Hi, tomato growers keep asking us for a crop-scouting robot. I mean a battery trolley that rides on the heating pipes between the rows, lifts one scout to the heads of the plants, and carries cameras and climate sensors that log the crop as it passes, each reading tied to its place in the row. Plan on 60 a year. The growers' own fitters will look after it with ordinary hand tools, in warm wet air with spray and fertiliser about.

The pipes are 51 mm across at 550 mm centres, and their crowns lie 50 mm above the concrete path at the row's end. Keep it within 900 mm wide, 2.5 m long, 2 m high with the platform down, and 500 kg empty. The deck carries 250 kg. It should be no more than 700 mm up for boarding, and rise to at least 2.7 m within 20 seconds, with a camera at 3.4 m or more. In the row it should do 80 m/min. It must start fully loaded on a 5% ramp, stop by itself at the row's end, and let one person take it across the concrete to the next row. Guard the scout to EN 280, so 1,100 mm all round. Make it 24 V, good for an eight-hour shift at 350 W on average, charged from 230 V.

It should cost us about 15,000 dollars to build. We have the usual machine, sheet, tube and welding shop, and suppliers for castings, forgings, extrusions, plastics, rubber, printing, coating, hydraulics and electronics.

# The design

**What the row asks**

1. **Loads.** The trolley is estimated at 395 kg. I reckon with up to 444 kg, so about 690 kg moves with 250 kg on deck. Starting on a 5% ramp then takes an estimated 580 N.

2. **Tipping.** The 550 mm gauge is the narrow point. With one scout of 80 kg raised, 524 kg stand on the pipes, the centre of mass an estimated 1.47 m above them. A tilt of 2 degrees tips with 524 x 9.81 x 1.47 x sin 2° = 264 N m, against 524 x 9.81 x 0.266 = 1,370 N m, where 0.266 m is half the gauge less the rollers' play. So the batteries and drive go low in the chassis.

**A low deck that reaches the heads**

3. **Two-stage scissor.** From 700 to 2,700 mm is a rise of 2 m. A single stage opening to 52 degrees would need arms of 2.7 m, longer than the whole trolley may be. A mast at one end would carry 250 kg at half a 1.8 m deck, 2.2 kN m of bending all the way down. Two stages with 1,600 mm between pins fold to a deck at 610 mm and open to 2,970.

4. **One hydraulic cylinder with offset eyes.** Folded, the deck rises 8.9 mm per mm of stroke, so 250 kg needs 21.8 kN. Platform, kit and half the arms, about 125 kg, add 11 kN. With both eyes on the arms' centre lines the ratio would be 45, and the payload alone would ask 110 kN. A 63 mm bore gives 43.6 kN at the 140 bar relief valve and is rated 38. Stroke 400 at 23.5 mm/s takes 17 s. Valves hold the load, and a burst valve sits in the port.

5. **Arms and pivots.** Arms are S355 tube 70 x 35, with 3 mm walls where the cylinder works and 2.5 elsewhere. Fourteen 42CrMo4 pins of 25 mm run in dry bushes, which need no grease in wet air. At the cylinder's eyes a pin sees 43,600 / 2 / 489 = 45 MPa in shear and about 21,800 x 16 / 1,525 = 229 in bending, of some 750 at yield when quenched and tempered. The sliding ends run on acetal shoes held captive in steel channels.

**On the pipes, on the concrete, and across**

6. **One roller for both floors.** Treads of 100 mm run on the pipes. Flanges of 200 mm reach 50 mm lower, exactly the height of the pipe crowns, so the trolley rolls on to the path without a step. The flanges stand outside the pipes with 8.5 mm of play on each side.

7. **Drive.** An 800 W gearmotor on the rear axle gives 24 N m at 300 rpm, which is 94 m/min on the treads. The ramp start takes 580 x 0.05 = 29 N m on the treads and 58 on the flanges. The controller's 110 A gives 62 for a short time. The axles are 30 mm C45 in sealed flange bearings.

8. **Stopping.** Near the row's end speed is held to 0.4 m/s. The 4 N m brake gives 40 N m at the axle, 800 N on the treads. If they grip, that stops 690 kg in 0.07 m, or about 0.1 m with reaction time. Inductive sensors look for the pipe 134 mm ahead of the front axle and 194 mm behind the rear one.

9. **To the next row.** Steered wheels would need room to turn a 2.3 m trolley. Instead, four polyurethane wheels that roll sideways swing down and raise it 50 mm. They carry 6.6 kN at 170 mm from their shafts: 1,120 N m, or 9 kN at the 125 mm crank. The small cylinder is rated 15 kN. Its switch is at the rear, out of the rider's reach.

**A scout behind rails**

10. **Guard.** Steel hoops of 33.7 mm tube close the ends, and welded top rails bring the sides to 1,105 mm above the deck. The hand and knee rails are aluminium tube 32 x 4, bolted so that a fitter can change them. 1 kN at the middle of the 1.19 m hand-rail span makes 1,000 x 1,192 / 4 / 2,199 = 136 MPa, of 240 at yield. The top rails govern: taken as hinged at their welds, they see 1,000 x 1,770 / 4 / 1,102 = 402 MPa, over S355's 355, but 201 under the 500 N that EN 280 sets for one person. The way in on each side has a drop bar that cannot stand upright, so it falls shut. A toe board crosses it, folded over at the top for the foot that lands there. The scout steps over it, 710 mm up, on to the deck at 610. Whether the brief's 700 counts the board is to be asked. For a deck over 0.4 m up, EN 280 wants steps at most 0.3 m apart; from the wings at 227 mm the deck is 383 higher, so steps must be added.

**Seeing the crop and knowing where**

11. **Cameras and climate.** Two cameras sit low behind one window, and three more look out of a sensor head on the upper bumper. Climate boards sit low behind a rain disc and high under shading fins. The computer rides in a front enclosure, away from the rider.

12. **Distance.** Driven treads can slip, so a free acetal drum on a falling arm counts the way along the pipe.

**A shift's power in wet air**

13. **Batteries.** 350 W for 8 h is 2.8 kWh. Two 12 V, 150 Ah lead-acid blocks hold 3.6 at their 20-hour rate, and about 3.1 over a shift. Lithium would be lighter, but the price aim decides for lead-acid, and the weight helps low down.

14. **Cables and hoses.** The platform harness and the lift hose are tied along the arms, with loops at the pivots. The camera cable comes off a spring reel through bell mouths, since the platform rises 2.36 m. The kit has its own fused branch, so the computer stays on after an emergency stop.

**Making sixty a year**

- Laser-cut and bent sheet and plate, mostly 2, 3, 6 and 12 mm: chassis, platform, lugs and enclosure. No tools to pay for. Edges that a hand meets are broken before coating.
- Sawn tube: arms, ties and rails. Bent tube: hoops and bumpers.
- Turned: pins, axles and bosses. Bosses are bored in line after welding, so weld distortion does not reach the pivots.
- Camera housing: ABS in an aluminium mould, with 3 mm walls and 1 degree of draft. Estimated at 280 dollars with the tool's share, against 800 printed.
- Corner buffers: pressed rubber, 240 a year from one mould.
- Sensor head, cover corners and bell mouths: sintered PA12, too few and too undercut for moulds.
- Bought: gearmotor, hydraulics, bearings, batteries, cameras, computer and switches.

**Building and servicing it**

1. Weld and coat chassis, scissor frames and platform; press in bushes.
2. Fit gearmotor, axles and rollers, then the transfer gear.
3. Fit power pack, control box and batteries.
4. Shim and pin the scissor on the bench, then feed its shoes into the channels.
5. Slide on the platform with its deck; add hand and knee rails, drop bars and the console's controls.
6. Fit end plates, wings and buffers, then enclosure, bumpers and cameras.
7. Lay and tie hoses and harness.

For service, a 16 mm bar pushed through the chassis blocks the shoes and holds the deck at 2,900 mm. A pull knob lowers it without power.

**Against the brief**

- Width 793, length 2,272, height 1,742 mm: met.
- Mass: met by estimate as drawn, 395 to 444 kg. The changes below may bring it to 444 + 48 = 492 of the 500 allowed, so it is to be weighed with them.
- Deck 610 to 2,970 mm in 17 s with 250 kg: met by calculation.
- Top cameras at 3.8 m: met.
- 94 m/min: met with the platform down. Raised, it is held to 24.
- 5% ramp: to be tested. By calculation a start takes 58 of 62 N m on concrete, a thin margin on an estimated mass. The changes below may use it up, so the test must be run with them on board. If they do, a gear ratio of 11 : 1 instead of 10 : 1 gives 68 N m and still 86 m/min. Such torque is above the rated one, so not for a long climb.
- Stop at the row's end: to be tested, on wet pipes.
- Across by one person: to be tested.
- Guard height 1,105 mm: met. The widest gap is 463 mm, at the ways in, between drop bar and hand rail. Toe boards 100 mm high stand along both sides, across both ways in and at the rear end, where the gap would otherwise be 484 mm. At the front, where the camera box is in the way, a strip under it leaves 3 mm of a 30 mm gap. The height of all toe boards must be settled in the EN 280 assessment.
- 24 V, charged from 230 V: met, with a built-in charger.
- Eight hours: met by calculation with new batteries, but at the cost of their life: a shift uses 2.8 of about 3.1 kWh, or 90%, and lead-acid lasts only if drained by 80% at most. Missed with worn ones: at 80% of capacity they fall short. Both together take blocks of 150 x 2.8 / (3.1 x 0.8 x 0.8) = 212 Ah, which are about 31 kg heavier for the pair and may need a larger well. That has nothing to spare, so what they give over 8 hours must be checked before they are chosen.
- Cost: not costed; parts, work and moulds must be priced against the 15,000 dollars before release. Lead-acid batteries, tool-free sheet work and the moulded housing serve it.
- Readings tied to their place: to be tested over a whole wet row. The drum gives a pole every 4 mm.
- Wet air, spray and fertiliser: not shown. Paint, zinc and the IP54 gearmotor need a spray and corrosion test.
- Ordinary hand tools: to be tried, above all on the scissor's pressed-in pins.

Two weak spots can't stay: raised, a sideways pull of about 275 N at the top rail tips it, and less if the scout stands to one side, so it is for one person only. Ballast low in the chassis must hold it against EN 280's 200 N with the scout leaning out; how much has to be worked out for the lightest estimate, 395 kg, which tips at about 275 x 475 / 524 = 249 N, and proved by a tip test. The ramp start leaves 690 x 62 / 58 - 690 = 48 kg for all added weight. The welds at the cylinder's beams are estimated at 36,000 lifts with full load, and need inspection. EN 280 counts 100,000 for heavy duty, so beams and welds must be made stronger, and their life worked out again.

Until both are cured and the boarding steps added, EN 280 is missed in tipping, in the life of the welds and in boarding. The model that follows still shows the trolley without ballast, boarding steps, stronger beams and larger batteries. All four, the height of the toe boards and the pricing hold up its release.

design.py (build123d, millimetres) builds the pieces and their assembly, and ends with product, the parts list, where each made piece names the folder of its shop programs. Its other words: bodies: what moves as one, the first standing still; joins: how the copies of a body hold; joints: a tree, each at 0 in the pose drawn; stops: copies that meet at the end of a range; loops: pins that close a linkage; rolls: how it runs on the floor; cables: drawn only; order: each copy with the way it comes from, and how far; show: about six seconds of the product at work; along: threaded on before the wire is fixed; carries: the load of its use; yearly: how many are made in a year; spec: the ratings, loads, sizes and flows of such a product; drives: what moves each axis; tools: tool points with their payload. Part 1 of 6:

FILE: design.py
"""Greenhouse crop-scouting robot: a pipe-rail trolley with a two-stage scissor lift, cameras and climate sensors.

x runs across the row, y along it from the front hoop to the rear, z up from the concrete path.
"""

from contextlib import contextmanager
from functools import cache
from math import acos, asin, atan2, cos, degrees, dist, pi, radians, sin, sqrt, tan

from build123d import *


# ---------------------------------------------------------------- sizes: general
CLEAR = {3: 3.4, 4: 4.5, 5: 5.5, 6: 6.6, 8: 9, 10: 11, 12: 13.5}  # clearance holes, ISO 273 medium
PITCH = {3: 0.5, 4: 0.7, 5: 0.8, 6: 1, 8: 1.25, 10: 1.5, 12: 1.75}
INSERT_LENGTH, CLINCH_HOLE = {3: 6, 4: 8}, {4: 5.4, 5: 6.4, 6: 8.7}
RIVET_NUTS, RIVET_FLANGE = {4: (6, 10), 5: (7, 12)}, 1  # hole and length
SHEET, SKIN, PLATE, HEAVY = 3, 2, 6, 12  # the four stock thicknesses of most pieces
WELD_GAP, NEST = 0.2, 0.3  # play of a piece that is welded in, and on each side of a bent piece that nests in another
WALL = 3  # of plastic housings
EDGE_BREAK = 0.3  # at 45 degrees, on the cut edges of sheet that a hand meets; the pieces are drawn square
BIG_GROMMET, SMALL_GROMMET, LEAD_GROMMET, GLAND = 40, 20, 10, 20  # holes for cable grommets and the gland
THROUGH, VENT_HOLE, STANDOFF_HOLE = 2500, 6.5, 4.2
LONG_ROW_HOLE = 6.5  # for rows of M5 screws over a metre long

# ---------------------------------------------------------------- sizes: chassis
FRONT, REAR = -60, 1840
MIDDLE = (FRONT + REAR) / 2
BELLY, WING_SEAT, SIDE = 60, 224, 386.5
CORNER_R, END_LEG, END_GRIP = 25, 175, (145, 16)
TUB_IN = 200  # the raised tub
TUB_OUT = TUB_IN + SHEET
TUB_LOW, TUB_HIGH, TUB_STEP = 350, 426, 960
END_BOLTS = [(x, z) for x in (-130, 130) for z in (90, 195)]
WING_SCREWS_Y = [MIDDLE + k * 400 for k in range(-2, 3)]
WING_SCREW_Z, WING_LIP, WING_SLOT, WING_SLOT_X = 244, 256, (60, 22), 358
SKIRT_START, SKIRT_SCREW_IN, SKIRT_SCREWS_Z = 132, 155, (95, 190)
SHELF_T, SHELF_DEPTH, SHELF_BOLT_IN, SHELF_BOLTS_X = 8, 50, 26, (298, 360)
BUFFER_T, BUFFER_LEG, BUFFER_TOP = 10, 120, 157
BUFFER_GROOVES_Z, BUFFER_SCREWS_Z, BUFFER_SCREW_IN, BUFFER_SEAT = (83, 111, 139), (83, 139), 94.5, 5
COLLAR_D, COLLAR_FLANGE = 8, 1  # sleeves that the buffers' screws tighten on
FLOOR_Y, FLOOR_Z = (295, 1055), 66
FLOOR_TOP = FLOOR_Z + SKIN
TRAY_Y, TRAY_TOP, TRAY_SIDE_TOP, TRAY_LIP = (1161, 1539), 356, 340, 24  # low at the sides, where the arms' tips sweep
TRAY_MIDDLE = sum(TRAY_Y) / 2
TRAY_SCREW_Y = (TRAY_Y[1] - TRAY_Y[0]) / 2 + 12
DUCT_X, DUCTS_Z = 183, (180, 215, 250, 285, 318)
LEFT_DUCTS = [(-DUCT_X, z) for z in DUCTS_Z]
REAR_DUCTS = LEFT_DUCTS + [(DUCT_X, DUCTS_Z[k]) for k in (0, 1, 4)]
FRONT_DUCTS = LEFT_DUCTS + [(DUCT_X, z) for z in DUCTS_Z[1:4]]
BATTERY, BATTERY_CASE, BATTERY_PITCH, BATTERY_PLAY = (329, 181, 283), 252, 184, 3  # BCI group GC12
BATTERY_Z = BELLY + SHEET
POLE_X, POLE_Y, POLE_D, POLE_LUG, POLE_FUSE = 110, 55, 20, 16, 48  # the lug's height over the case, and the reach of the fuse on it
LID_HALF, LID_SCREWS_X, STRAP_W = 135, (-100, 100), 40
BATTERY_PAD, BATTERY_SQUEEZE, BATTERY_BAND = 5, 1, (4, 10)
RECESS, RECESS_Z, REAR_PANEL_Z, EARTH_AT = 30, 236, 290, (-172, 262)  # the rear controls lie behind the tub's sides
REAR_PANEL_Y = REAR - SHEET - RECESS
ISOLATOR_X, REAR_STOP_X, KEY_X, GROUND_LIFT_X, TRANSFER_X, RELEASE_X, INLET_X = 158, 100, 55, 10, -35, -80, -135
KIT_DUCTS = [(-60, 255), (-25, 255)]  # supply and data
SENSOR_IN, SENSOR_TAB_Z, SENSOR_DUCT_Z = 36, 92, 170
SENSORS_Y = (FRONT + SENSOR_IN, REAR - SENSOR_IN)
PATH_SENSOR, PIPE_SENSOR = (-334, 66), (275, BELLY)  # x, and the height of the face; the pipe's crown lies 10 below the belly
SENSOR_D, SENSOR_L, SENSOR_NOSE, SENSOR_NUT, SLEEVE_END = 30, 55, 13, 5, 33

# ---------------------------------------------------------------- sizes: running gear
AXLES_Y, AXLE_Z, AXLE_D = (110, 1610), 100, 30
TREAD_D, FLANGE_D, SPIGOT_D, RIM_EDGE = 100, 200, 70, 1  # the treads seat on heating pipes of 51 at 550 centres
ROLLER_X, FLANGE_X, ROLLER_END = 244, 309, 325
AXLE_END, CLIP_SEAT, CLIP_ROOM = 319, 313, 50
UNIT_BOLTS, UNIT_FLANGE, UNIT_WIDTH, WASHER_12 = 117, 13, 40.2, 2.5  # flange bearing UCFL206
KEY_W, KEY_H, KEYWAY_DEPTH = 8, 7, 4  # DIN 6885 A
ROLLER_KEY_X, KEY_L, LONG_KEY = 279, 56, 80
GEAR_X, GEAR_W, MOTOR_AT, TORQUE_AT = -120, 80, (125, 35), (125, 110)  # shaft-mounted gearmotor
GEAR_RATIO, MOTOR_RPM, MOTOR_D = 10, 3000, 125
# 800 W are 2.55 N m at the motor and, at 95%, 24 N m at the axle; the controller's 110 A give 62. With 250 kg on deck a start on a slope of 5% takes 580 N:
# 29 N m on the treads, 58 on the flanges. Level running on the pipes takes 5 N m.
TRAVEL_RATED, TRAVEL_PEAK = 24, 62
CLIPS = {25: (23.9, 1.2, 1.3), 30: (28.6, 1.5, 1.6), 40: (37.5, 1.75, 1.85)}  # DIN 471: groove diameter, ring thickness, groove width

# ---------------------------------------------------------------- sizes: transfer gear
# With 250 kg on deck the four wheels carry 6.6 kN at 170 from the shafts: 1120 N m, 9 kN at the cylinder, 8 kN in the link.
SWING_Y, SWING_Z, SWING_D, SWING_ANGLE = (245, 1105), 90, 30, 38
SWING_BOSS, SWING_BUSH = (46, 40), (34, 16, 42, 2)  # diameter and length; the bush's flange likewise
HUB_D, LEVER_HUB, CRANK_HUB_D, CRANK_HUB = 46, (224, 312), 52, (91, 179)
SWING_END = 318
LEVER_X, LEVER_GAP, LEVER_REACH, LEVER_DROP, LEVER_TIP, FORK_GAP = 275, 54, 150, 90, (-25, 5), 45
CRANK_X, LINK_R, RAM_R = 170, 80, 125
CRANK_FOOT, LINK_BUSH_D = 14, 18  # the cranks straddle their hubs, and stay above the belly
LINK_PIN_D, LINK_GRIP, LINK_TUBE, LINK_CHEEK, LINK_FORK, LINK_WASHER = 16, 30, (20, 30, 2), 5, 42, 3.5  # the tube buckles at 31 kN
RAM_ANCHOR, RAM_BORE, RAM_D = (-20, 225), 40, 50

# ---------------------------------------------------------------- sizes: scissor lift
ARM, ARM_H, ARM_W, ARM_TIP = 1600, 70, 35, 28
LIGHT_WALL, LIFTING_WALL = 2.5, 3
INNER_X, OUTER_X = 114, 158
PIN_Y, FOOT_Z, STAGE = 62, 396, 80
KNEE_Z, TOP_Z = FOOT_Z + STAGE, FOOT_Z + 2 * STAGE
FOLD = degrees(asin(STAGE / ARM))
SPAN = sqrt(ARM**2 - STAGE**2)
PIN_D, PIN_GRIP, PIN_PLAY, PIN_TIGHT, PIN_WASHER = 25, 87, 0.05, 0.04, 2
SHIM = 1  # between two frames at each pivot; it is chosen from 0.1 to 2 at assembly, for 0.5 of play
BOSS_D, BOSS_L, BUSH_D, BUSH_L, BUSH_FLANGE = 40, 41, 28, 16.5, 1.5
BEAM, BEAM_WALL, TIE, TIE_WALL = 60, 3, 40, 2.5  # square tubes
LUG_BEAM_WALL = 6  # the rod's offset lugs twist this beam
FOOT_BEAM_Z = 311
LOWER_TIES, UPPER_TIE, TOP_TIE = (120, 1050, 1500), 1050, 1510
GUARD_H, GUARD_OUT, GUARD_LEG, GUARD_R = 77, 73, 70, 9
BASE_EYE, CRADLE_BEAM = (900, -165), (980, -195)  # along and across the lower outer arm from the knee
ROD_EYE, LUG_BEAM = (255, 70), (122, 0)  # the same on the upper inner arm
CRADLE_SPAN, DOUBLER_SPAN, DOUBLER_DEEP = (120, 1250), (50, 740), 300
CRADLE_DEEP, CRADLE_TAIL = (430, 1024), 28  # the cradle plate's deep part, and the depth of its tails where they leave it
LUG_X, EYE_W, STROKE = 37.5, 59, 400
SLIDE_AXLE_D, SLIDE_SHOULDER, SLIDE_BLOCK = 30, 179, (17, 50, 47.4)
BLOCK_TAIL, BLOCK_SEAT = 58, 60  # the lower blocks reach past the arms' tips to the service prop
CHANNEL_H, CHANNEL_W, CHANNEL_END = 54, 17, 1688
LOWER_CHANNEL_START, UPPER_CHANNEL_START = 1000, 90
PADS_ALONG, PAD_T = 1400, 10
PROP_D, PROP_HALF, PROP_PIN, PROP_PIN_X, PROP_CLIP_X, PROP_AT_WORK, PROP_STOWED = 16, 218, 5, 209, 203.5, 1150, 1760
TIE_T, TIE_W, HARNESS_D = 1.2, 5, 9  # cable ties, and the platform's chain cable of 16 x 0.25

# ---------------------------------------------------------------- sizes: platform and guard
HOOPS_Y, POST_X, POST_D, POST_WALL = (0, 1770), 183, 33.7, 2.6
POST_FOOT, HOOP_TOP, HOOP_R = 557, 1725, 60
POST_IN, POST_OUT = POST_X - POST_D / 2, POST_X + POST_D / 2
DECK_MIDDLE = sum(HOOPS_Y) / 2
FRAME_TOP, FRAME_LOW, FRAME_LIP, POST_NOTCH, DECK_T = 606, 563, 30, 17, 4
DECK_TOP = FRAME_TOP + DECK_T
END_MEMBER_DEPTH = 106
DECK_PITCH, DECK_HALF = 270, TUB_IN - 3
DECK_SCREWS = [(x, DECK_MIDDLE + k * DECK_PITCH) for x in (-POST_X, POST_X) for k in range(-3, 4)]
PIVOT_SCREWS = [(x, PIN_Y + y) for x in (-75, 75) for y in (-17, 25)]
PIVOT_PLATE, HARNESS_PLATE = (275, 76), (86, 70)
DECK_DUCT, RIBS_Y = (-75, 215), (420, 700, 980)
PEDAL_Y, PEDAL_SCREWS = 400, [(-50, 0), (50, 0)]
BAR_D, BAR_WALL, BAR_PLUG = 32, 4, 6.15
POST_SLEEVE, SLEEVE_BORES = 12, {6: 7, 8: 9}  # welded through the posts round screws M6 and M8
YELLOW_Z, TOP_BAR_Z, RAILS_Z = 1110, 1463, (1000, 1440)
# The top rails guard the sides to over 1100 above the deck, as EN 280 asks; they splay from the front hoop's corners to lugs outside the rear hoop's
TOP_RAIL_D, TOP_RAIL_X, TOP_RAIL_Z, TOP_RAIL_TAIL = 26.9, (173, 250), DECK_TOP + 1092, 14
COPE_D, COPE_AT, COPE_TIP = 35, (-2.5, -0.2), 9  # the notch that seats a top rail on the front hoop's bend
RAIL_LUG_W, RAIL_LUG_HOLE = 52, TOP_RAIL_D + 0.6  # the rail passes its lug at a slant
# The way in is 520 wide and 710 high over its toe board, on each side behind a stanchion; a bar drops across it by its own weight
STANCHION_Y, GATE_Y, GATE_Z, GATE_REACH, GATE_TAIL, GATE_PIN = 1215, 1725, 945, 478, 13, 8
GATE_GAP, GATE_REST, GATE_BOLT_Z, GATE_BUFFER, GATE_BUFFER_Z = BAR_D + 1, 45, 965, (25, 30), 1160
TOE_H, TOE_FOOT, TOE_MIDDLE, TOE_L = 100, 25, DECK_MIDDLE - DECK_PITCH, 1164
ENTRY_TOE, ENTRY_LIP = (1233, 1745), 10  # the toe boards across the ways in
ENTRY_NUT_Y = sum(ENTRY_TOE) - DECK_SCREWS[-1][1]  # a third screw near the stanchion, opposite the last deck screw
STRIP_HALF, STRIP_Y, STRIP_H = 162, (24, 58), 27  # closes the gap under the camera box
BAND_Z, BAND_W = 1547, 12
CONSOLE_Z, CONSOLE_Y = (1558, 1660), (-14, 98)
CONSOLE_HALF = POST_IN - SHEET
FLOOR_HALF = CONSOLE_HALF - NEST
CONTROLS_Y, STOP_X, TOGGLE_X, HORN_X, KNOB_X, GAUGE_X = 52, -120, -62, -6, 78, 128
CONSOLE_SCREWS_Y, CONSOLE_SCREW_Z = (40, 78), 1572
SOCKET_X, SOUNDER_X, HARNESS_SOCKET, CONSOLE_DUCT = 11, 122, (-140, 28), (-104, 24)
DIRECTION_AT = (40, 1612)  # on the side toward the rider
BUTTON_HOLE = 22.5  # IEC 60947-5-1 buttons of 22

# ---------------------------------------------------------------- sizes: scouting kit on the platform
BUMPER_D, BUMPER_WALL, BUMPER_Y, BUMPER_X, BUMPER_R, BUMPER_END = 45, 2, -70, 241, 68, 66
BUMPERS_Z = (702, 1423)
CLAMP_T, CLAMP_HALF, CLAMP_BOLTS_Z = 8, 63, (-48, 48)
CLAMP_IN = POST_IN - CLAMP_T
CLAMP_TAPS = [(y, z) for y in (55, 105) for z in (-40, 45)]
CLAMP_STAY_Y, CLAMP_SPACER, WASHER_8 = 80, 16, 1.6  # a third screw and its spacer keep a side handle from turning about the post
HANDLE_Y, HANDLE_RISE, HANDLE_OUT, HANDLE_D = (92, 332), 21, 45, 30
BOX_HALF, BOX_Y, BOX_Z = CLAMP_IN - NEST, (22, 142), (640, 920)
DOOR_HALF, BREATHER, BREATHER_AT = BOX_HALF - SKIN - NEST, (34, 10), (-118, 872)
BOX_DOOR_SCREWS_Z = (800, 890)
HOOD_HALF, HOOD_DEPTH, HOOD_TOP, HOOD_H, HOOD_SCREWS_X = 147, 100, 942, 14, (-120, 120)
HOOD_Y = sum(BOX_Y) / 2 - 6
BOX_DUCT, BOX_GLAND, DOOR_DUCT, BRACKET_DUCT = (0, 770), (-55, 664), (-110, 860), (50, 70)
NOSE_BACK = BOX_Y[0] - BUMPER_Y  # the camera housing is measured from the lower bumper's axis
NOSE_END = NOSE_BACK - 1
NOSE_PLAN = [(0, -118), (55, -112), (105, -78), (140, -12), (155, 50), (157, NOSE_BACK)]
NOSE_TOP, NOSE_SHOULDER, NOSE_JAW, NOSE_CHIN, NOSE_EDGE = 161, (157, 152), (144, -39), -89, 5
NOSE_DRAFT, NOSE_SCREWS, NOSE_POSTS, GASKET_SQUEEZE = 1, [(-31, 42), (31, 42)], 60, 0.4
POCKET_R, RIM_ROOT_R = WALL / 2, WALL / 4  # round the window pocket's floor and the rim's foot, and in the hollow behind the rim
RIM_CREST, RIM_THIN = 3.5, 0.8  # the rim's walls taper to this share of the wall, so that its crest makes no lump
WINDOW, WINDOW_Z, RIM, RIM_FRONT, RIM_BACK = (90, 204), 39, (112, 228), -124, -104
LENSES_Z, LENS_D, LAMP_D, LAMP_SCREW_X = (-18, 96), (72, 60), 22, 16
CAMERA_SEAT, CAMERA_SCREW_X, CAMERA_FEET = RIM_BACK + WALL + NOSE_POSTS, 20, [(x, z) for x in (-92, 92) for z in (50, 120)]
CABLE_EYE_AT, CABLE_EYE_TURN, CABLE_EYE_DIP, CABLE_EYE_D, CABLE_EYE_BACK = (-92, -29, -57), -32, 45, 36, 6
BELL_THROAT, BELL_R = 14, 34  # bell mouths bend the black cable of 12 to over three diameters
POE_Z, POE_SCREWS_X = 850, (-55, 55)
HEAD_TILT = 11  # the sensor head is measured from the upper bumper's axis, nose up
HEAD_LEVELS = [(-29, [(47, -117), (104, -22), (104, 32)]), (21, [(38, -108), (102, -15), (102, 32)]),
               (41, [(30, -82), (48, -45), (48, 5)]), (57, [(17, -61), (26, -42), (26, -14)])]
HEAD_BASE_T, FIN_BOTTOM, FIN_PLAN = 5, -62, [(42, -109), (78, -42), (78, 20)]
HEAD_SCREWS, HEAD_BOSS = [(-24, -93), (24, -93), (-90, -27), (90, -27)], (40, 11, 12)
ROOF_RELIEF_X, ROOF_RELIEF_D = 105, 25  # the roof ends in a land of 1.5 where the bumper leaves it
HEAD_PINS_X, FIN_SCREWS = (-30, 30), [(-56, -28), (56, -28)]
DOME_Y, EYE_D, EYE_Z = -38, 22, -2
FRONT_EYE_Y, SIDE_EYE, SIDE_EYE_TURN = -115, (63, -86), 58
HEAD_BOARD_Y, HEAD_DUCT, BOARD_DUCT = -62, (-42, -42), (40, -42)
HEAD_LEAD, COUPLER_HALF = ((-54, -106, 1290), (-54, -70, 1104)), 30  # the head's cable hangs between these, its coupler half way
HUB_Y, HUB_SCREWS = -42, ((-14, 0), (14, 0))
CLIMATE_BOARD, CLIMATE_HOLES, CLIMATE_SOCKET = (64, 44), [(-27, 0), (27, 0)], (-18, 13)
STRAP_Z, STRAP_HALF, STRAP_BOLT_Z, STRAP_DEPTH, STRAP_SCREWS_X = 1292, 154, 1273, 36, (-27, 0, 27)
RADIO, RADIO_X, RADIO_Y, RADIO_Z, RADIO_SCREWS_Z = (70, 44, 178), -126, 72, 1122, (-55, 55)
MOUNT_BALL = (-132, 80, 1500)
DISPLAY, DISPLAY_AT, DISPLAY_TILT, VESA = (120, 190, 32), (-104, 205, 1550), 52, 75  # VESA 75

# ---------------------------------------------------------------- sizes: front enclosure
GUSSET_OUTLINE = [(205, 101), (287, 101), (353, 171), (353, 226), (205, 226)]
GUSSET_SCREWS, CASE_BOLTS = [(292, 210), (337, 210), (337, 181)], [(220, 120), (220, 180)]
GUSSET_Y = FRONT - BUFFER_T
CORNER_BAR, CORNER_BAR_X, CRUSH_SLEEVE, STAY, STAY_X, BAR_EYE = 40, (210, 392), 16, 25, (246, 316), (20, 378)
CASE_BACK, CASE_FRONT, CASE_HALF, CASE_Z = GUSSET_Y - PLATE, -322, 243, (95, 438)
FRAME_T, COVER_HALF, COVER_Z = 8, 262, (87, 441)
COVER_Y = CASE_FRONT - FRAME_T  # the cover is measured from the frame's face and lower edge
COVER_DEPTH, COVER_R, COVER_H, COVER_EDGE, BEVEL_Z, BEVEL_Y = 70, 66, 340, 8, 298, -3
SEAL = (10, 4)  # foam tape behind the bevel, squeezed to 2.5 on average
SEAM_X, COVER_BOLTS, COVER_PIN = 158, [(249, 57), (249, 162)], (243, 333)
FACE_SCREWS = [(x, z) for x in (-147, 147) for z in (73, 147, 222)]
DISC_D, DISC_Z, DISC_GAP, RING_R, INTAKE_D, FILTER_T = 208, 147, 3, 113, 140, 5
RING_SCREWS = [(RING_R * sin(radians(72 * k)), RING_R * cos(radians(72 * k))) for k in range(5)]
DISC_POSTS = [(56 * sin(radians(120 * k + 60)), 56 * cos(radians(120 * k + 60))) for k in range(3)]
CUP_DEPTH, FAN, FAN_PITCH, FAN_UP, CUP_BOARD_UP, CUP_DUCT = 34, 60, 50, 22, -25, (-52, -8)
SCOOP = [(205, 0), (215, 66), (COVER_HALF, 94)]
FAIRLEAD, FAIRLEAD_D, FAIRLEAD_ANGLE = (-213, -294), 40, 48
REEL_AT, REEL_D, REEL_W, REEL_SCREWS = (-200, 298), 200, 60, [(-45, -45), (45, -45), (0, 55)]
COMPUTER, COMPUTER_AT, COMPUTER_SCREWS = (250, 160, 78), (-10, -215), [(x, y) for x in (-105, 105) for y in (-60, 60)]
CONVERTER_AT, SWITCH_AT, MODULE_SCREWS_X, KIT_SWITCH = (120, 245), (90, 350), (-72, 72), (-150, 300)
AERIAL_AT, AERIAL_SCREWS_Y, AERIAL_SCREW_Z, AERIAL_DUCT = (285, -296, 430), (-10, 10), -18, (-258, 418.5)
ODO_AT, ODO_D, ODO_W, ODO_GROOVES = (214, -381, 102), 82, 72, (24, 48)  # it lies level, and its tread spans the pipe's crown through all the flanges' play
ODO_PIVOT, ODO_STOP, ODO_LATCH, ODO_DROP, ODO_RISE, ODO_ARM_X = (140, -26), (118, -26), (98, -26), 10, 1, (-10, -4)
LATCH_PIN, LATCH_STROKE, SHOULDER, ARM_WASHER = 4, 6, 8, 1.6
ODO_BRACKET_X = ODO_ARM_X[0] - ARM_WASHER - 0.2
ODO_SCREWS, ODO_READER, ODO_DUCT = [(165, -268), (165, -246)], (13, -19), (165, -308)
ODO_SEAT, MAGNET_D, ARM_WAY_X, ARM_WAY_H = 27.92, 52, (186, 216), 42  # bearings 6001 are pressed in

# ---------------------------------------------------------------- sizes: hydraulics and electrics in the tub
PACK_AT, PACK_SCREWS = (-105, 540), [(x, y) for x in (-41, 41) for y in (-25, 25)]
CHARGER_AT, CHARGER_SCREWS = (-60, 950), [(x, y) for x in (-108, 108) for y in (-40, 40)]
CONTROL_AT, CONTROL_BOX = (62, 570), (170, 470, 96)
CONTROL_BOLTS = [(x, y) for x in (-65, 65) for y in (-212, 212)]
FLOOR_NUTS = [(at[0] + x, at[1] + y) for at, spots in ((CHARGER_AT, CHARGER_SCREWS), (CONTROL_AT, CONTROL_BOLTS)) for x, y in spots]
CONTROL_DUCTS = [(-8, 46), (44, 46)]
CONTROL_LID_X, CONTROL_LID_Z = (-60, 60), 86
CONTACTOR_AT, FUSE_AT, CONTROLLER_AT, BOARD_AT = (-47, 165), (42, 165), (0, 50), (0, -95)
CONTROL_BOARD, BOARD_HOLES, BOARD_LIFT, BOARD_T = (150, 140), [(x, y) for x in (-70, 70) for y in (-48, 48)], 10, 1.6
SOCKETS = {"J1": (-62, 62), "J2": (-23, 62), "J3": (6, 62), "J4": (31, 62), "J5": (-59, -62), "J6": (-35, -62), "J7": (-13, -62), "J8": (14, -62), "J9": (48, -62),
           "J10": (-49, 62), "J11": (56, 62), "J12": (-68, -32)}
SMALL_SCREWS, CONTROLLER_SCREWS = [(0, -20), (0, 20)], [(x, y) for x in (-55, 55) for y in (-45, 45)]


# ================================================================ sketches and features that many pieces share
def across(x):
    """The plane at x; its sketch coordinates are y, z."""
    return Plane.YZ.offset(x)


def facing(y):
    """The plane at y; its sketch coordinates are x, z, and it extrudes toward the front."""
    return Plane.XZ.offset(-y)


def level(z):
    return Plane.XY.offset(z)


def shifted(spots, by):
    return [(u + by[0], v + by[1]) for u, v in spots]


def both_sides(spots):
    return [(side * u, v) for side in (-1, 1) for u, v in spots]


def outline(plane, corners, r=0):
    """A polygon with round corners; a third number gives a corner its own radius."""
    points = [Vector(c[0], c[1]) for c in corners]
    runs = []
    for k, (here, corner) in enumerate(zip(points, corners)):
        radius = corner[2] if len(corner) > 2 else r
        back, on = (points[k - 1] - here).normalized(), (points[(k + 1) % len(points)] - here).normalized()
        half = radians(back.get_angle(on)) / 2
        crown = here + (back + on).normalized() * (radius / sin(half) - radius) if radius else None
        runs.append((here + back * (radius / tan(half)), crown, here + on * (radius / tan(half))))
    if sum(a.X * b.Y - b.X * a.Y for a, b in zip(points, points[1:] + points[:1])) < 0:
        runs = [run[::-1] for run in runs[::-1]]
    with BuildSketch(plane) as sketch:
        with BuildLine():
            for (start, crown, end), following in zip(runs, runs[1:] + runs[:1]):
                if crown is not None:
                    ThreePointArc(start, crown, end)
                if (following[0] - end).length > 1e-6:
                    Line(end, following[0])
        make_face()
    return sketch.sketch


def panel(plane, u, v, r=0):
    """A rectangle from u[0] to u[1] and v[0] to v[1]."""
    return outline(plane, [(u[0], v[0]), (u[1], v[0]), (u[1], v[1]), (u[0], v[1])], r)


def about(size, middle=0):
    return middle - size / 2, middle + size / 2


def discs(plane, d, spots=((0, 0),)):
    with BuildSketch(plane) as sketch:
        with Locations(*spots):
            Circle(d / 2)
    return sketch.sketch


def slots(plane, length, width, spots=((0, 0),), angle=0):
    with BuildSketch(plane) as sketch:
        with Locations(*spots):
            SlotOverall(length, width, rotation=angle)
    return sketch.sketch


def hexagon(plane, flats):
    with BuildSketch(plane) as sketch:
        RegularPolygon(flats / 2, 6, major_radius=False)
    return sketch.sketch


def folded(plane, points, t, r=None):
    """The section of a bent sheet: one face follows the points, and the metal lies to their left."""
    r = r or t
    line = [Vector(*p) for p in points]
    ways = [(b - a).normalized() for a, b in zip(line, line[1:])]
    lefts = [Vector(-w.Y, w.X) for w in ways]
    near, far = [(*points[0], 0)], [(*tuple(line[0] + lefts[0] * t)[:2], 0)]
    for k in range(1, len(line) - 1):
        turns_left = ways[k - 1].cross(ways[k]).Z > 0
        mitre = line[k] + (lefts[k - 1] + lefts[k]) * (t / (1 + lefts[k - 1].dot(lefts[k])))
        near.append((*points[k], r + t if turns_left else r))
        far.append((mitre.X, mitre.Y, r if turns_left else r + t))
    return outline(plane, near + [(*points[-1], 0), (*tuple(line[-1] + lefts[-1] * t)[:2], 0)] + far[::-1])


def box_section(plane, w, h, wall):
    """Cold-formed hollow section, EN 10219."""
    with BuildSketch(plane) as sketch:
        RectangleRounded(w, h, 2 * wall)
        RectangleRounded(w - 2 * wall, h - 2 * wall, wall, mode=Mode.SUBTRACT)
    return sketch.sketch


def ring(plane, outside, inside):
    with BuildSketch(plane) as sketch:
        Circle(outside / 2)
        Circle(inside / 2, mode=Mode.SUBTRACT)
    return sketch.sketch


def half_section(points):
    """(diameter, z) corners, to revolve about z."""
    return outline(Plane.XZ, [(p[0] / 2, *p[1:]) for p in points])


def sleeve_section(outside, bore, length, edge=0.5):
    return half_section([(bore + 2 * edge, 0), (outside - 2 * edge, 0), (outside, edge), (outside, length - edge),
                         (outside - 2 * edge, length), (bore + 2 * edge, length), (bore, length - edge), (bore, edge)])


def cut(sketch, depth=None):
    """Cuts a sketch into the piece in hand: to a depth along its normal, or right through."""
    extrude(sketch, amount=depth or THROUGH, both=depth is None, mode=Mode.SUBTRACT)


def drill(plane, d, spots=((0, 0),), depth=None):
    cut(discs(plane, d, spots), depth)


def block(x, y, z, r=0):
    """Adds a block with upright edges of radius r."""
    extrude(panel(level(z[0]), x, y, r), amount=z[1] - z[0])


def pan(length, width, height, t):
    """A tray with four upturned walls and relieved corners, its underside on z = 0; length runs along y."""
    flat_x, flat_y = width / 2 - 2 * t - 1, length / 2 - 2 * t - 1
    extrude(folded(facing(0), [(-width / 2, height), (-width / 2, 0), (width / 2, 0), (width / 2, height)], t), amount=flat_y, both=True)
    extrude(folded(across(0), [(-length / 2, height), (-length / 2, 0), (length / 2, 0), (length / 2, height)], t), amount=flat_x, both=True)
    for side in (-1, 1):  # the long walls run on to close the corners
        extrude(panel(across(side * (width / 2 - t / 2)), about(length), (2 * t + 2, height)), amount=t / 2, both=True)
        extrude(panel(facing(side * (length / 2 - t / 2)), about(width - 2 * t - 0.8), (2 * t + 2, height)), amount=t / 2, both=True)


def centre_hole(z, inward):
    """For the lathe's tailstock"""
    revolve(half_section([(0, z), (6 * tan(radians(30)), z), (0, z + 3 * inward)]), Axis.Z, mode=Mode.SUBTRACT)


def hub_keyway(bore):
    cut(panel(Plane.XY, about(KEY_W), (0, bore / 2 + KEY_H - KEYWAY_DEPTH + 0.3)))


def grooved_shaft(d, half, clip_seat):
    """Half-section of a shaft with a DIN 471 groove outside each clip_seat."""
    groove, _, width = CLIPS[round(d)]
    end = [(d, clip_seat), (groove, clip_seat), (groove, clip_seat + width), (d, clip_seat + width), (d, half - 1), (d - 2, half), (0, half)]
    return half_section([(dia, -z) for dia, z in end[::-1]] + end)


def shaft_keyways(d, keys):
    """keys: (middle along z, length); they lie on the +y side."""
    for z, length in keys:
        cut(slots(facing(d / 2 + 1), length, KEY_W, [(0, z)], 90), KEYWAY_DEPTH + 1)


# ================================================================ chassis
@cache
def make_tub_side():
    """Side of the tub that carries axles, swing shafts and slide channels"""
    y0, y1 = FRONT + SHEET, REAR - SHEET
    with BuildPart() as side:
        extrude(outline(Plane.YZ, [(y0, BELLY, 2), (y1, BELLY, 2), (y1, TUB_HIGH, 2), (TUB_STEP, TUB_HIGH, 20), (TUB_STEP - 76, TUB_LOW, 20), (y0, TUB_LOW, 2)]), amount=SHEET)
        drill(Plane.YZ, 44, [(y, AXLE_Z) for y in AXLES_Y])
        drill(Plane.YZ, CLEAR[12], [(y + e, AXLE_Z) for y in AXLES_Y for e in about(UNIT_BOLTS)])
        drill(Plane.YZ, SWING_BOSS[0] + WELD_GAP, [(y, SWING_Z) for y in SWING_Y])
        drill(Plane.YZ, PROP_D + 1, [(PROP_AT_WORK, FOOT_Z), (PROP_STOWED, FOOT_Z)])
        cut(panel(Plane.YZ, about(290, TRAY_MIDDLE), (100, 205), 25))  # airs the battery well
        drill(Plane.YZ, CLEAR[10], shifted([TORQUE_AT], (AXLES_Y[1], AXLE_Z)))
        drill(Plane.YZ, SMALL_GROMMET, [(y, SENSOR_DUCT_Z) for y in SENSORS_Y])
        drill(Plane.YZ, CLINCH_HOLE[5], [(y, WING_SCREW_Z) for y in WING_SCREWS_Y])
    return side.part


def tub_end_holes():
    drill(Plane.XZ, CLEAR[8], END_BOLTS)
    cut(panel(Plane.XZ, about(216), (85, 200), 20))  # closed by the end plate


@cache
def make_tub_front():
    with BuildPart() as end:
        extrude(panel(facing(0), about(2 * TUB_IN), (BELLY, TUB_LOW), 2), amount=SHEET)
        tub_end_holes()
        drill(Plane.XZ, SMALL_GROMMET, KIT_DUCTS)
    return end.part


@cache
def make_tub_rear():
    """Rear wall; its recess shields isolator, stop button, key, ground controls, lowering knob and mains inlet"""
    with BuildPart() as end:
        extrude(folded(Plane.YZ, [(0, BELLY), (0, RECESS_Z), (-RECESS, RECESS_Z), (-RECESS, TUB_HIGH)], SHEET), amount=TUB_IN, both=True)
        tub_end_holes()
        drill(Plane.XZ, BUTTON_HOLE, [(x, REAR_PANEL_Z) for x in (ISOLATOR_X, REAR_STOP_X, KEY_X, GROUND_LIFT_X, TRANSFER_X, RELEASE_X, INLET_X)])
        drill(Plane.XZ, CLEAR[6], [EARTH_AT])
    return end.part


END_FACE_NUTS = both_sides([(SIDE - BUFFER_SCREW_IN, z) for z in BUFFER_SCREWS_Z])
END_LEG_NUTS = [(BUFFER_SCREW_IN, z) for z in BUFFER_SCREWS_Z] + [(SKIRT_SCREW_IN, z) for z in SKIRT_SCREWS_Z]


def end_plate():
    """The U round one end of the chassis; its face is y = 0."""
    extrude(folded(level(BELLY), [(-SIDE, END_LEG), (-SIDE, 0), (SIDE, 0), (SIDE, END_LEG)], SHEET, CORNER_R), amount=WING_SEAT - BELLY)
    cut(panel(Plane.YZ, (SKIRT_START - 5, END_LEG + 1), (WING_SEAT - SHEET, WING_SEAT + 1)))  # under the wing's bend
    cut(panel(Plane.YZ, (END_GRIP[0], END_LEG + 1), (WING_SEAT - END_GRIP[1] - 2, WING_SEAT + 1), 2))  # behind the wing's skirt, so that a vise takes the upper edge
    drill(Plane.XZ, CLEAR[8], END_BOLTS)
    drill(Plane.XZ, CLINCH_HOLE[5], END_FACE_NUTS)
    drill(Plane.YZ, CLINCH_HOLE[5], END_LEG_NUTS)


@cache
def make_front_plate():
    with BuildPart() as plate:
        end_plate()
        drill(Plane.XZ, CLINCH_HOLE[6], both_sides(GUSSET_SCREWS))
    return plate.part


@cache
def make_rear_plate():
    """The same U at the rear"""
    with BuildPart() as plate:
        end_plate()
    return plate.part


@cache
def make_corner_shelf():
    """Stiffens a corner of an end plate and carries the wing"""
    x0, x1 = TUB_OUT + 8, SIDE - SHEET
    with BuildPart() as shelf:
        extrude(outline(Plane.XY, [(x0, SHEET, 2), (x1, SHEET, CORNER_R), (x1, SHELF_DEPTH, 2), (x0, SHELF_DEPTH, 2)]), amount=SHELF_T / 2, both=True)
        drill(Plane.XY, 8, [(x, SHELF_BOLT_IN) for x in SHELF_BOLTS_X])
    return shelf.part


@cache
def make_sensor_tab():
    """Holds an M30 sensor behind an end plate, between two nuts that set its height"""
    with BuildPart() as tab:
        extrude(outline(Plane.XY, [(-23, SHEET - SENSOR_IN, 1), (23, SHEET - SENSOR_IN, 1), (23, 23, 12), (-23, 23, 12)]), amount=SHEET)
        drill(Plane.XY, SENSOR_D + 0.5)
    return tab.part


@cache
def make_wing():
    """Cover over the rollers and transfer wheels of one side, and the step to the deck."""
    half, top, skirt = (REAR - FRONT) / 2, WING_SEAT + SHEET, SIDE + SHEET
    with BuildPart() as wing:
        extrude(folded(facing(0), [(TUB_OUT, WING_LIP), (TUB_OUT, WING_SEAT), (SIDE, WING_SEAT), (SIDE, BELLY)], SHEET), amount=half, both=True)
        for end in (-1, 1):
            cut(panel(Plane.XY, (SIDE - SHEET - 1.5, skirt + 1), sorted((end * (half - SKIRT_START), end * (half + 1)))))
            extrude(panel(level(WING_SEAT), (SIDE - 10, SIDE), sorted((end * (half - SKIRT_START + 4), end * half))), amount=SHEET)
        fillet([e for e in wing.edges().filter_by(Axis.Z) if abs(e.center().Y) > half - 1 and e.center().X > SIDE - 1], CORNER_R + SHEET)
        drill(across(TUB_OUT), LONG_ROW_HOLE, [(y - MIDDLE, WING_SCREW_Z) for y in WING_SCREWS_Y], SHEET)
        drill(across(SIDE), LONG_ROW_HOLE, both_sides([(half - SKIRT_SCREW_IN, z) for z in SKIRT_SCREWS_Z]), SHEET)
        drill(level(top), CLEAR[8], [(x, end * (half - SHELF_BOLT_IN)) for x in SHELF_BOLTS_X for end in (-1, 1)])
        cut(slots(level(top), *WING_SLOT, [(WING_SLOT_X, 0)], 90))
    return wing.part


@cache
def make_corner_buffer():
    """Ribbed rubber round a corner of the chassis; the corner is the origin."""
    r = CORNER_R + SHEET
    face = [(0, BELLY), (BUFFER_T, BELLY, 5)]
    for z in BUFFER_GROOVES_Z:
        face += [(BUFFER_T, z - 6, 3), (BUFFER_T - 4, z, 2), (BUFFER_T, z + 6, 3)]
    face += [(BUFFER_T, BUFFER_TOP, 5), (0, BUFFER_TOP)]
    with BuildPart() as buffer:
        extrude(outline(facing(BUFFER_LEG), face), amount=BUFFER_LEG - r)
        revolve(outline(facing(r), face), Axis((-r, r, 0), (0, 0, -1)), 90)
        extrude(outline(across(-BUFFER_LEG), [(-p[0], *p[1:]) for p in face]), amount=BUFFER_LEG - r)
        for plane, along in ((facing(0), -BUFFER_SCREW_IN), (across(0), BUFFER_SCREW_IN)):
            spots = [(along, z) for z in BUFFER_SCREWS_Z]
            drill(plane, COLLAR_D - 0.3, spots, BUFFER_T)
            drill(plane.offset(BUFFER_SEAT), COLLAR_D + 5, spots, BUFFER_T)
    return buffer.part


@cache
def make_floor_tray():
    """Carries power pack, charger and control box"""
    y0, y1 = FLOOR_Y
    with BuildPart() as tray:
        extrude(folded(Plane.YZ, [(y0, 30), (y0, 0), (y1, 0), (y1, 30)], SKIN), amount=TUB_IN, both=True)
        drill(Plane.XY, CLEAR[8], shifted(PACK_SCREWS, PACK_AT))
        drill(Plane.XY, CLINCH_HOLE[5], FLOOR_NUTS)
        drill(Plane.XY, 14, shifted(control_screws() + shifted(BOARD_HOLES, BOARD_AT), CONTROL_AT))  # room for the heads under the box
        drill(Plane.XY, 12, [(x, y) for x in (-180, 180) for y in (y0 + 25, y1 - 25)])  # drains
    return tray.part


TRAY_NUTS = [(x, y) for x in (*LID_SCREWS_X, 0) for y in about(2 * TRAY_SCREW_Y)]


@cache
def make_battery_tray():
    """Battery well and main bulkhead"""
    half, lip = (TRAY_Y[1] - TRAY_Y[0]) / 2, TRAY_TOP - SHEET
    with BuildPart() as tray:
        extrude(folded(Plane.YZ, [(-half - TRAY_LIP, lip), (-half, lip), (-half, BELLY), (half, BELLY), (half, lip), (half + TRAY_LIP, lip)], SHEET), amount=TUB_IN, both=True)
        for side in (-1, 1):
            cut(panel(Plane.XZ, sorted((side * LID_HALF, side * (TUB_IN + 10))), (TRAY_SIDE_TOP, TRAY_TOP + 10), 4))
        drill(Plane.XZ, SMALL_GROMMET, FRONT_DUCTS, THROUGH)
        drill(Plane.XZ, SMALL_GROMMET, REAR_DUCTS, -THROUGH)
        cut(panel(Plane.XZ, about(230), (110, 290), 30))
        cut(panel(level(BELLY), about(230), (25, 150), 20), SHEET)
        cut(panel(level(BELLY), about(230), (-150, -25), 20), SHEET)
        drill(Plane.XY, CLINCH_HOLE[5], TRAY_NUTS)
    return tray.part


@cache
def make_battery_stop():
    """Keeps the batteries from sliding sideways"""
    with BuildPart() as stop:
        extrude(panel(Plane.YZ, about(300), (0, 25), 2), amount=SHEET / 2, both=True)
    return stop.part


@cache
def make_battery_strap():
    """Hold-down over both batteries"""
    half, low, end = BATTERY_PITCH - 22, BATTERY_Z + BATTERY_CASE + BATTERY_PAD - BATTERY_SQUEEZE - TRAY_TOP, TRAY_SCREW_Y + 12
    with BuildPart() as strap:
        extrude(folded(Plane.YZ, [(-end, 0), (-half - 10, 0), (-half, low), (half, low), (half + 10, 0), (end, 0)], SKIN), amount=STRAP_W / 2, both=True)
        drill(Plane.XY, CLEAR[5], [(0, -TRAY_SCREW_Y), (0, TRAY_SCREW_Y)])
    return strap.part


@cache
def make_battery_pad():
    """Rubber under the strap"""
    with BuildPart() as pad:
        block(about(STRAP_W - 4), about(2 * BATTERY_PITCH - 64), (0, BATTERY_PAD), 4)
    return pad.part


@cache
def make_battery_lid():
    """Cover over batteries and drive"""
    y0, y1 = -TRAY_SCREW_Y - 12, REAR_PANEL_Y - SHEET - 2 - TRAY_MIDDLE
    with BuildPart() as lid:
        extrude(folded(Plane.YZ, [(y0, 0), (y1 - SKIN, 0), (y1 - SKIN, -20)], SKIN), amount=LID_HALF, both=True)
        drill(Plane.XY, CLEAR[5], [(x, y) for x in LID_SCREWS_X for y in (-TRAY_SCREW_Y, TRAY_SCREW_Y)])
        cut(panel(Plane.XY, about(STRAP_W + 4), (y0 - 5, -BATTERY_PITCH + 27), 2))
        cut(panel(Plane.XY, about(STRAP_W + 4), (BATTERY_PITCH - 27, TRAY_SCREW_Y + 15), 2))
        cut(slots(Plane.XY, 80, 8, [(x, y) for x in (-75, 75) for y in range(-100, 101, 40)]))  # lets the charging gas out
    return lid.part


def slide_channel(start):
    """The track of a slide block; the back of its web is x = 0."""
    h = CHANNEL_H / 2
    length = CHANNEL_END - start
    extrude(folded(facing(0), [(-CHANNEL_W, -h), (0, -h), (0, h), (-CHANNEL_W, h)], SHEET), amount=length / 2, both=True)


@cache
def make_lower_channel():
    """Track of the lower slide blocks"""
    with BuildPart() as channel:
        slide_channel(LOWER_CHANNEL_START)
        drill(Plane.YZ, PROP_D + 2, [(PROP_AT_WORK - (LOWER_CHANNEL_START + CHANNEL_END) / 2, 0)])
    return channel.part


def square_tube(size, wall, length):
    """Along x, about the origin, with a vent for welding and coating."""
    extrude(box_section(Plane.YZ, size, size, wall), amount=length / 2, both=True)
    drill(Plane.XY, VENT_HOLE, depth=-size)


@cache
def make_foot_beam():
    """Cross beam under the scissor's feet"""
    with BuildPart() as beam:
        square_tube(BEAM, BEAM_WALL, 2 * TUB_IN)
    return beam.part


def beam_window(wall=BEAM_WALL):
    """Where a lug is threaded on its square beam."""
    cut(panel(Plane.YZ, about(BEAM + WELD_GAP), about(BEAM + WELD_GAP), 2 * wall))


@cache
def make_foot_lug():
    """Carries a foot boss above the beam, and the transfer cylinder below it"""
    up, (y, z) = FOOT_Z - FOOT_BEAM_Z, (RAM_ANCHOR[0] - PIN_Y, RAM_ANCHOR[1] - FOOT_BEAM_Z)
    with BuildPart() as lug:
        extrude(outline(Plane.YZ, [(46, -46, 14), (46, 40, 30), (33, up + 33, 28), (-33, up + 33, 28), (-46, 40, 30), (y - 23, z - 18, 15), (y + 15, z - 18, 13), (y + 22, -46, 10)]), amount=HEAVY / 2, both=True)
        beam_window()
        drill(Plane.YZ, BOSS_D + WELD_GAP, [(0, up)])
        drill(Plane.YZ, LINK_BUSH_D, [(y, z)])
    return lug.part


# ================================================================ running gear
ROLLER_KEYS = [(-ROLLER_KEY_X, KEY_L), (ROLLER_KEY_X, KEY_L)]


@cache
def make_front_axle():
    """Axle of 30 h6"""
    with BuildPart() as axle:
        revolve(grooved_shaft(AXLE_D, AXLE_END, CLIP_SEAT), Axis.Z)
        shaft_keyways(AXLE_D, ROLLER_KEYS)
    return axle.part


@cache
def make_drive_axle():
    """The same with a keyway for the gearmotor"""
    with BuildPart() as axle:
        add(make_front_axle())
        shaft_keyways(AXLE_D, [(GEAR_X, KEY_L)])
    return axle.part

ROLLER_HOLES, ROLLER_HOLE, ROLLER_HOLE_DEPTH = [(33 * cos(radians(60 * k)), 33 * sin(radians(60 * k))) for k in range(6)], 22, 52  # to save weight


@cache
def make_roller():
    """Tread that runs on the heating pipe"""
    tread, length, hub, bore = FLANGE_X - ROLLER_X, ROLLER_END - ROLLER_X, CLIP_SEAT - ROLLER_X, AXLE_D + 0.02
    with BuildPart() as roller:
        revolve(half_section([(bore + 2, 0), (TREAD_D - 4, 0), (TREAD_D, 2), (TREAD_D, tread), (SPIGOT_D, tread), (SPIGOT_D, length - 1),
                              (SPIGOT_D - 2, length), (CLIP_ROOM + 1, length), (CLIP_ROOM, length - 0.5), (CLIP_ROOM, hub), (bore, hub), (bore, 1)]), Axis.Z)
        hub_keyway(AXLE_D)
        drill(Plane.XY, ROLLER_HOLE, ROLLER_HOLES, ROLLER_HOLE_DEPTH)
        with Locations(*[(x, y, ROLLER_HOLE_DEPTH) for x, y in ROLLER_HOLES]):
            Cone(ROLLER_HOLE / 2, 0, 0.3 * ROLLER_HOLE, align=(Align.CENTER, Align.CENTER, Align.MIN), mode=Mode.SUBTRACT)
    return roller.part


FLANGE_HOLES = 38, [(69 * cos(radians(45 * k)), 69 * sin(radians(45 * k))) for k in range(8)]  # to save weight


@cache
def make_roller_flange():
    """Guides the trolley along the pipes and carries it on concrete."""
    with BuildPart() as flange:
        revolve(half_section([(SPIGOT_D + WELD_GAP, 0), (FLANGE_D - 2 * RIM_EDGE, 0), (FLANGE_D, RIM_EDGE), (FLANGE_D, HEAVY - RIM_EDGE),
                              (FLANGE_D - 2 * RIM_EDGE, HEAVY), (SPIGOT_D + WELD_GAP, HEAVY)]), Axis.Z)
        drill(Plane.XY, *FLANGE_HOLES)
    return flange.part


# ================================================================ transfer gear
LEVER_KEY_X, CRANK_KEY_X, KEY_SLIDE = sum(LEVER_HUB) / 2, sum(CRANK_HUB) / 2, LONG_KEY + 6
SWING_KEYS = [(-LEVER_KEY_X, LONG_KEY), (CRANK_KEY_X - KEY_SLIDE / 2, LONG_KEY + KEY_SLIDE), (LEVER_KEY_X, LONG_KEY)]


@cache
def make_swing_shaft():
    """The crank's key is laid in beside the hub and slid under it."""
    with BuildPart() as shaft:
        revolve(grooved_shaft(SWING_D, SWING_END, LEVER_HUB[1]), Axis.Z)
        shaft_keyways(SWING_D, SWING_KEYS)
    return shaft.part


@cache
def make_swing_boss():
    """Bored to 34 H7 in line after welding, for two flanged bushes."""
    with BuildPart() as boss:
        revolve(sleeve_section(SWING_BOSS[0], SWING_BUSH[0], SWING_BOSS[1]), Axis.Z)
    return boss.part


def swing_hub(d, span):
    revolve(sleeve_section(d, SWING_D + 0.02, span[1] - span[0]), Axis.Z)
    hub_keyway(SWING_D)


@cache
def make_lever_hub():
    with BuildPart() as hub:
        swing_hub(HUB_D, LEVER_HUB)
    return hub.part


@cache
def make_crank_hub():
    """A set screw on the key holds both along the shaft."""
    with BuildPart() as hub:
        swing_hub(CRANK_HUB_D, CRANK_HUB)
        drill(facing(0), 6, [(0, CRANK_KEY_X - CRANK_HUB[0])], -CRANK_HUB_D)
    return hub.part


@cache
def make_swing_lever():
    """Two of these stand on each lever hub, with the fork's cheeks between them."""
    r, end = HUB_D / 2 + PLATE, LEVER_REACH + FORK_GAP / 2 + PLATE + 6
    with BuildPart() as lever:
        extrude(outline(Plane.YZ, [(-r, -r, r - 1), (end, LEVER_TIP[0], 4), (end, LEVER_TIP[1], 4), (-r, r + 4, r - 1)]), amount=PLATE / 2, both=True)
        drill(Plane.YZ, HUB_D + WELD_GAP)
    return lever.part


@cache
def make_fork_cheek():
    half, (low, top) = LEVER_GAP / 2, (LEVER_DROP + z for z in LEVER_TIP)
    with BuildPart() as cheek:
        extrude(outline(Plane.XZ, [(-18, -18, 14), (18, -18, 14), (half, low - 4, 10), (half, top, 1), (-half, top, 1), (-half, low - 4, 10)]), amount=PLATE / 2, both=True)
        drill(Plane.XZ, 12.5)
    return cheek.part


def crank(radii):
    top = max(radii)
    extrude(outline(Plane.YZ, [(-42, -CRANK_FOOT, 6), (42, -CRANK_FOOT, 6), (16, top + 18, 14), (-16, top + 18, 14)]), amount=HEAVY / 2, both=True)
    drill(Plane.YZ, CRANK_HUB_D + WELD_GAP)
    drill(Plane.YZ, LINK_BUSH_D, [(0, r) for r in radii])


@cache
def make_front_crank():
    with BuildPart() as plate:
        crank([LINK_R, RAM_R])
    return plate.part


@cache
def make_rear_crank():
    with BuildPart() as plate:
        crank([LINK_R])
    return plate.part


LINK_HALF = (SWING_Y[1] - SWING_Y[0]) / 2


@cache
def make_swing_link():
    """Tube that pushes the rear crank."""
    with BuildPart() as link:
        extrude(box_section(Plane.XZ, *LINK_TUBE), amount=LINK_HALF - LINK_FORK, both=True)
    return link.part


@cache
def make_link_cheek():
    """Two make a fork at each end of the link; the pin is the origin."""
    end = LINK_FORK + 48
    with BuildPart() as cheek:
        extrude(outline(Plane.YZ, [(-18, -18, 17), (20, -18, 20), (end, -8, 4), (end, 8, 4), (20, 18, 20), (-18, 18, 17)]), amount=LINK_CHEEK / 2, both=True)
        drill(Plane.YZ, LINK_PIN_D + 0.1)
    return cheek.part


@cache
def make_link_pin():
    """Headed pin with a groove for an E-clip DIN 6799 12."""
    d, groove = LINK_PIN_D - PIN_PLAY, -LINK_GRIP - 0.3
    with BuildPart() as pin:
        revolve(half_section([(0, 3), (21, 3), (22, 2.5), (22, 0), (d, 0), (d, groove), (12, groove), (12, groove - 1.35), (d, groove - 1.35),
                              (d, groove - 4), (d - 2, groove - 5), (0, groove - 5)]), Axis.Z)
    return pin.part


# ================================================================ scissor lift
def scissor_tube(wall, last_hole):
    """An arm along y, its first pin at the origin."""
    extrude(box_section(facing(ARM + ARM_TIP), ARM_W, ARM_H, wall), amount=ARM + 2 * ARM_TIP)
    drill(Plane.YZ, BOSS_D, [(0, 0), (ARM / 2, 0)])
    drill(Plane.YZ, last_hole, [(ARM, 0)])


@cache
def make_scissor_arm():
    with BuildPart() as arm:
        scissor_tube(LIGHT_WALL, BOSS_D)
    return arm.part


@cache
def make_lifting_arm():
    """The arms that the cylinder spreads; their rear ends slide."""
    with BuildPart() as arm:
        scissor_tube(LIFTING_WALL, SLIDE_AXLE_D + WELD_GAP)
    return arm.part


@cache
def make_pin_boss():
    """Reamed to 25 H7 in line after welding"""
    with BuildPart() as boss:
        revolve(sleeve_section(BOSS_D - 0.1, PIN_D, BOSS_L), Axis.Z)
    return boss.part


@cache
def make_bush_boss():
    """Bored to 28 H7 in line after welding, for two flanged bushes"""
    with BuildPart() as boss:
        revolve(sleeve_section(BOSS_D - 0.1, BUSH_D, BOSS_L), Axis.Z)
    return boss.part


@cache
def make_pivot_pin():
    """Headed pin with a DIN 471 groove; its seat under the head is pressed into the boss"""
    d, tight, seat = PIN_D - PIN_PLAY, PIN_D + PIN_TIGHT, -PIN_GRIP - PIN_WASHER
    groove, _, width = CLIPS[PIN_D]
    with BuildPart() as pin:
        revolve(half_section([(0, 3), (30, 3), (31, 2.5), (31, 0), (tight, 0), (tight, 1 - HEAVY), (d, -HEAVY), (d, seat), (groove, seat), (groove, seat - width), (d, seat - width),
                              (d, seat - 3.2), (d - 1.6, seat - 4), (0, seat - 4)]), Axis.Z)
        centre_hole(seat - 4, 1)
    return pin.part


@cache
def make_slide_axle():
    """Ties the sliding ends of two arms and carries their blocks"""
    d, end = SLIDE_AXLE_D, SLIDE_SHOULDER + SLIDE_BLOCK[0] - 1
    half = [(d, SLIDE_SHOULDER), (PIN_D - 0.2, SLIDE_SHOULDER), (PIN_D - 0.2, end - 1), (PIN_D - 2.2, end), (0, end)]
    with BuildPart() as axle:
        revolve(half_section([(dia, -z) for dia, z in half[::-1]] + half), Axis.Z)
    return axle.part


def slide_shoe(tail):
    """Acetal shoe; z runs outward and x to the rear, and its outer edges clear the channel's bends"""
    t, length, height = SLIDE_BLOCK
    block((-length / 2, tail), about(height), (0, t))
    chamfer(edges().group_by(Axis.Z)[-1], 2.5)
    drill(Plane.XY, PIN_D)


@cache
def make_slide_block():
    with BuildPart() as shoe:
        slide_shoe(SLIDE_BLOCK[1] / 2)
    return shoe.part


@cache
def make_prop_block():
    """A lower shoe; its tail seats on the service prop, 17 from the channel's web at most."""
    with BuildPart() as shoe:
        slide_shoe(BLOCK_TAIL)
        drill(Plane.XY, PROP_D + 1, [(BLOCK_SEAT, 0)])
    return shoe.part


@cache
def make_inner_tie():
    """Cross tube of an inner frame"""
    with BuildPart() as tie:
        square_tube(TIE, TIE_WALL, 2 * INNER_X - ARM_W)
    return tie.part


@cache
def make_outer_tie():
    with BuildPart() as tie:
        square_tube(TIE, TIE_WALL, 2 * OUTER_X - ARM_W)
    return tie.part


@cache
def make_knee_guard():
    """The yellow U that ties the knee ends of an outer frame; the knee pin is the origin."""
    x = OUTER_X + ARM_W / 2 + PLATE
    with BuildPart() as guard:
        extrude(folded(Plane.XY, [(-x, GUARD_LEG), (-x, -GUARD_OUT), (x, -GUARD_OUT), (x, GUARD_LEG)], PLATE, GUARD_R), amount=GUARD_H / 2, both=True)
        fillet(guard.edges().filter_by(Axis.X).group_by(Axis.Y)[-1], 20)
        drill(Plane.YZ, BOSS_D + 10)
    return guard.part


@cache
def make_cradle_plate():
    """Deep web under a lower outer arm; the cradle beam is the origin. It runs out in a shallow tail at each end, which spares
    the arm's thin lower wall; a fillet of 3 runs along both sides and round the tips"""
    u, n = CRADLE_BEAM
    u0, u1, deep0, deep1 = (along - u for along in (*CRADLE_SPAN, *CRADLE_DEEP))
    top = -ARM_H / 2 - n
    tip, root = top - PLATE, top - CRADLE_TAIL
    with BuildPart() as plate:
        extrude(outline(Plane.YZ, [(u0, top, 1), (u0, tip, 2), (deep0, root, 300), (-70, -44, 60), (deep1, -44, 14), (deep1, root, 60), (u1, tip, 2), (u1, top, 1)]), amount=PLATE / 2, both=True)
        cut(outline(Plane.YZ, [(-400, top - 35), (-130, top - 135), (-130, top - 35)], 12))
        drill(Plane.YZ, BOSS_D, [(BASE_EYE[0] - u, BASE_EYE[1] - n)])  # the cylinder's pin goes in through here
    return plate.part


@cache
def make_cradle_beam():
    """Carries the cylinder's foot"""
    with BuildPart() as beam:
        square_tube(BEAM, BEAM_WALL + 1, 2 * OUTER_X - PLATE)
    return beam.part


@cache
def make_lug_beam():
    """Carries the cylinder's rod end"""
    with BuildPart() as beam:
        square_tube(BEAM, LUG_BEAM_WALL, 2 * INNER_X - ARM_W)
    return beam.part


@cache
def make_arm_doubler():
    """Spreads the rod's push along an upper inner arm, and tapers with the bending moment. The lug beam passes through it, with land for a fillet of 4 all round"""
    u0, deep, u1 = (u - LUG_BEAM[0] for u in (DOUBLER_SPAN[0], DOUBLER_DEEP, DOUBLER_SPAN[1]))
    with BuildPart() as doubler:
        extrude(outline(Plane.YZ, [(u0, -20), (u0 + 28, -44), (deep, -44), (u1, -10), (u1, 10), (deep, 44), (u0 + 28, 44), (u0, 20)], 8), amount=PLATE / 2, both=True)
        beam_window(LUG_BEAM_WALL)
    return doubler.part


@cache
def make_base_lug():
    """Offset lug for the cylinder's foot"""
    y, z = BASE_EYE[0] - CRADLE_BEAM[0], BASE_EYE[1] - CRADLE_BEAM[1]
    with BuildPart() as lug:
        extrude(outline(Plane.YZ, [(44, -44, 14), (44, 44, 14), (y - 29, z + 32, 26), (y - 29, z - 20, 26), (-40, -44, 20)]), amount=HEAVY / 2, both=True)
        beam_window()
        drill(Plane.YZ, PIN_D, [(y, z)])
    return lug.part


@cache
def make_rod_lug():
    """Offset lug for the cylinder's rod"""
    y, z = ROD_EYE[0] - LUG_BEAM[0], ROD_EYE[1] - LUG_BEAM[1]
    with BuildPart() as lug:
        extrude(outline(Plane.YZ, [(-44, -44, 14), (44, -44, 20), (y + 31, z - 18, 26), (y + 31, z + 29, 26), (y - 15, z + 29, 26), (20, 44, 40), (-44, 44, 14)]), amount=HEAVY / 2, both=True)
        beam_window(LUG_BEAM_WALL)
        drill(Plane.YZ, PIN_D, [(y, z)])
    return lug.part
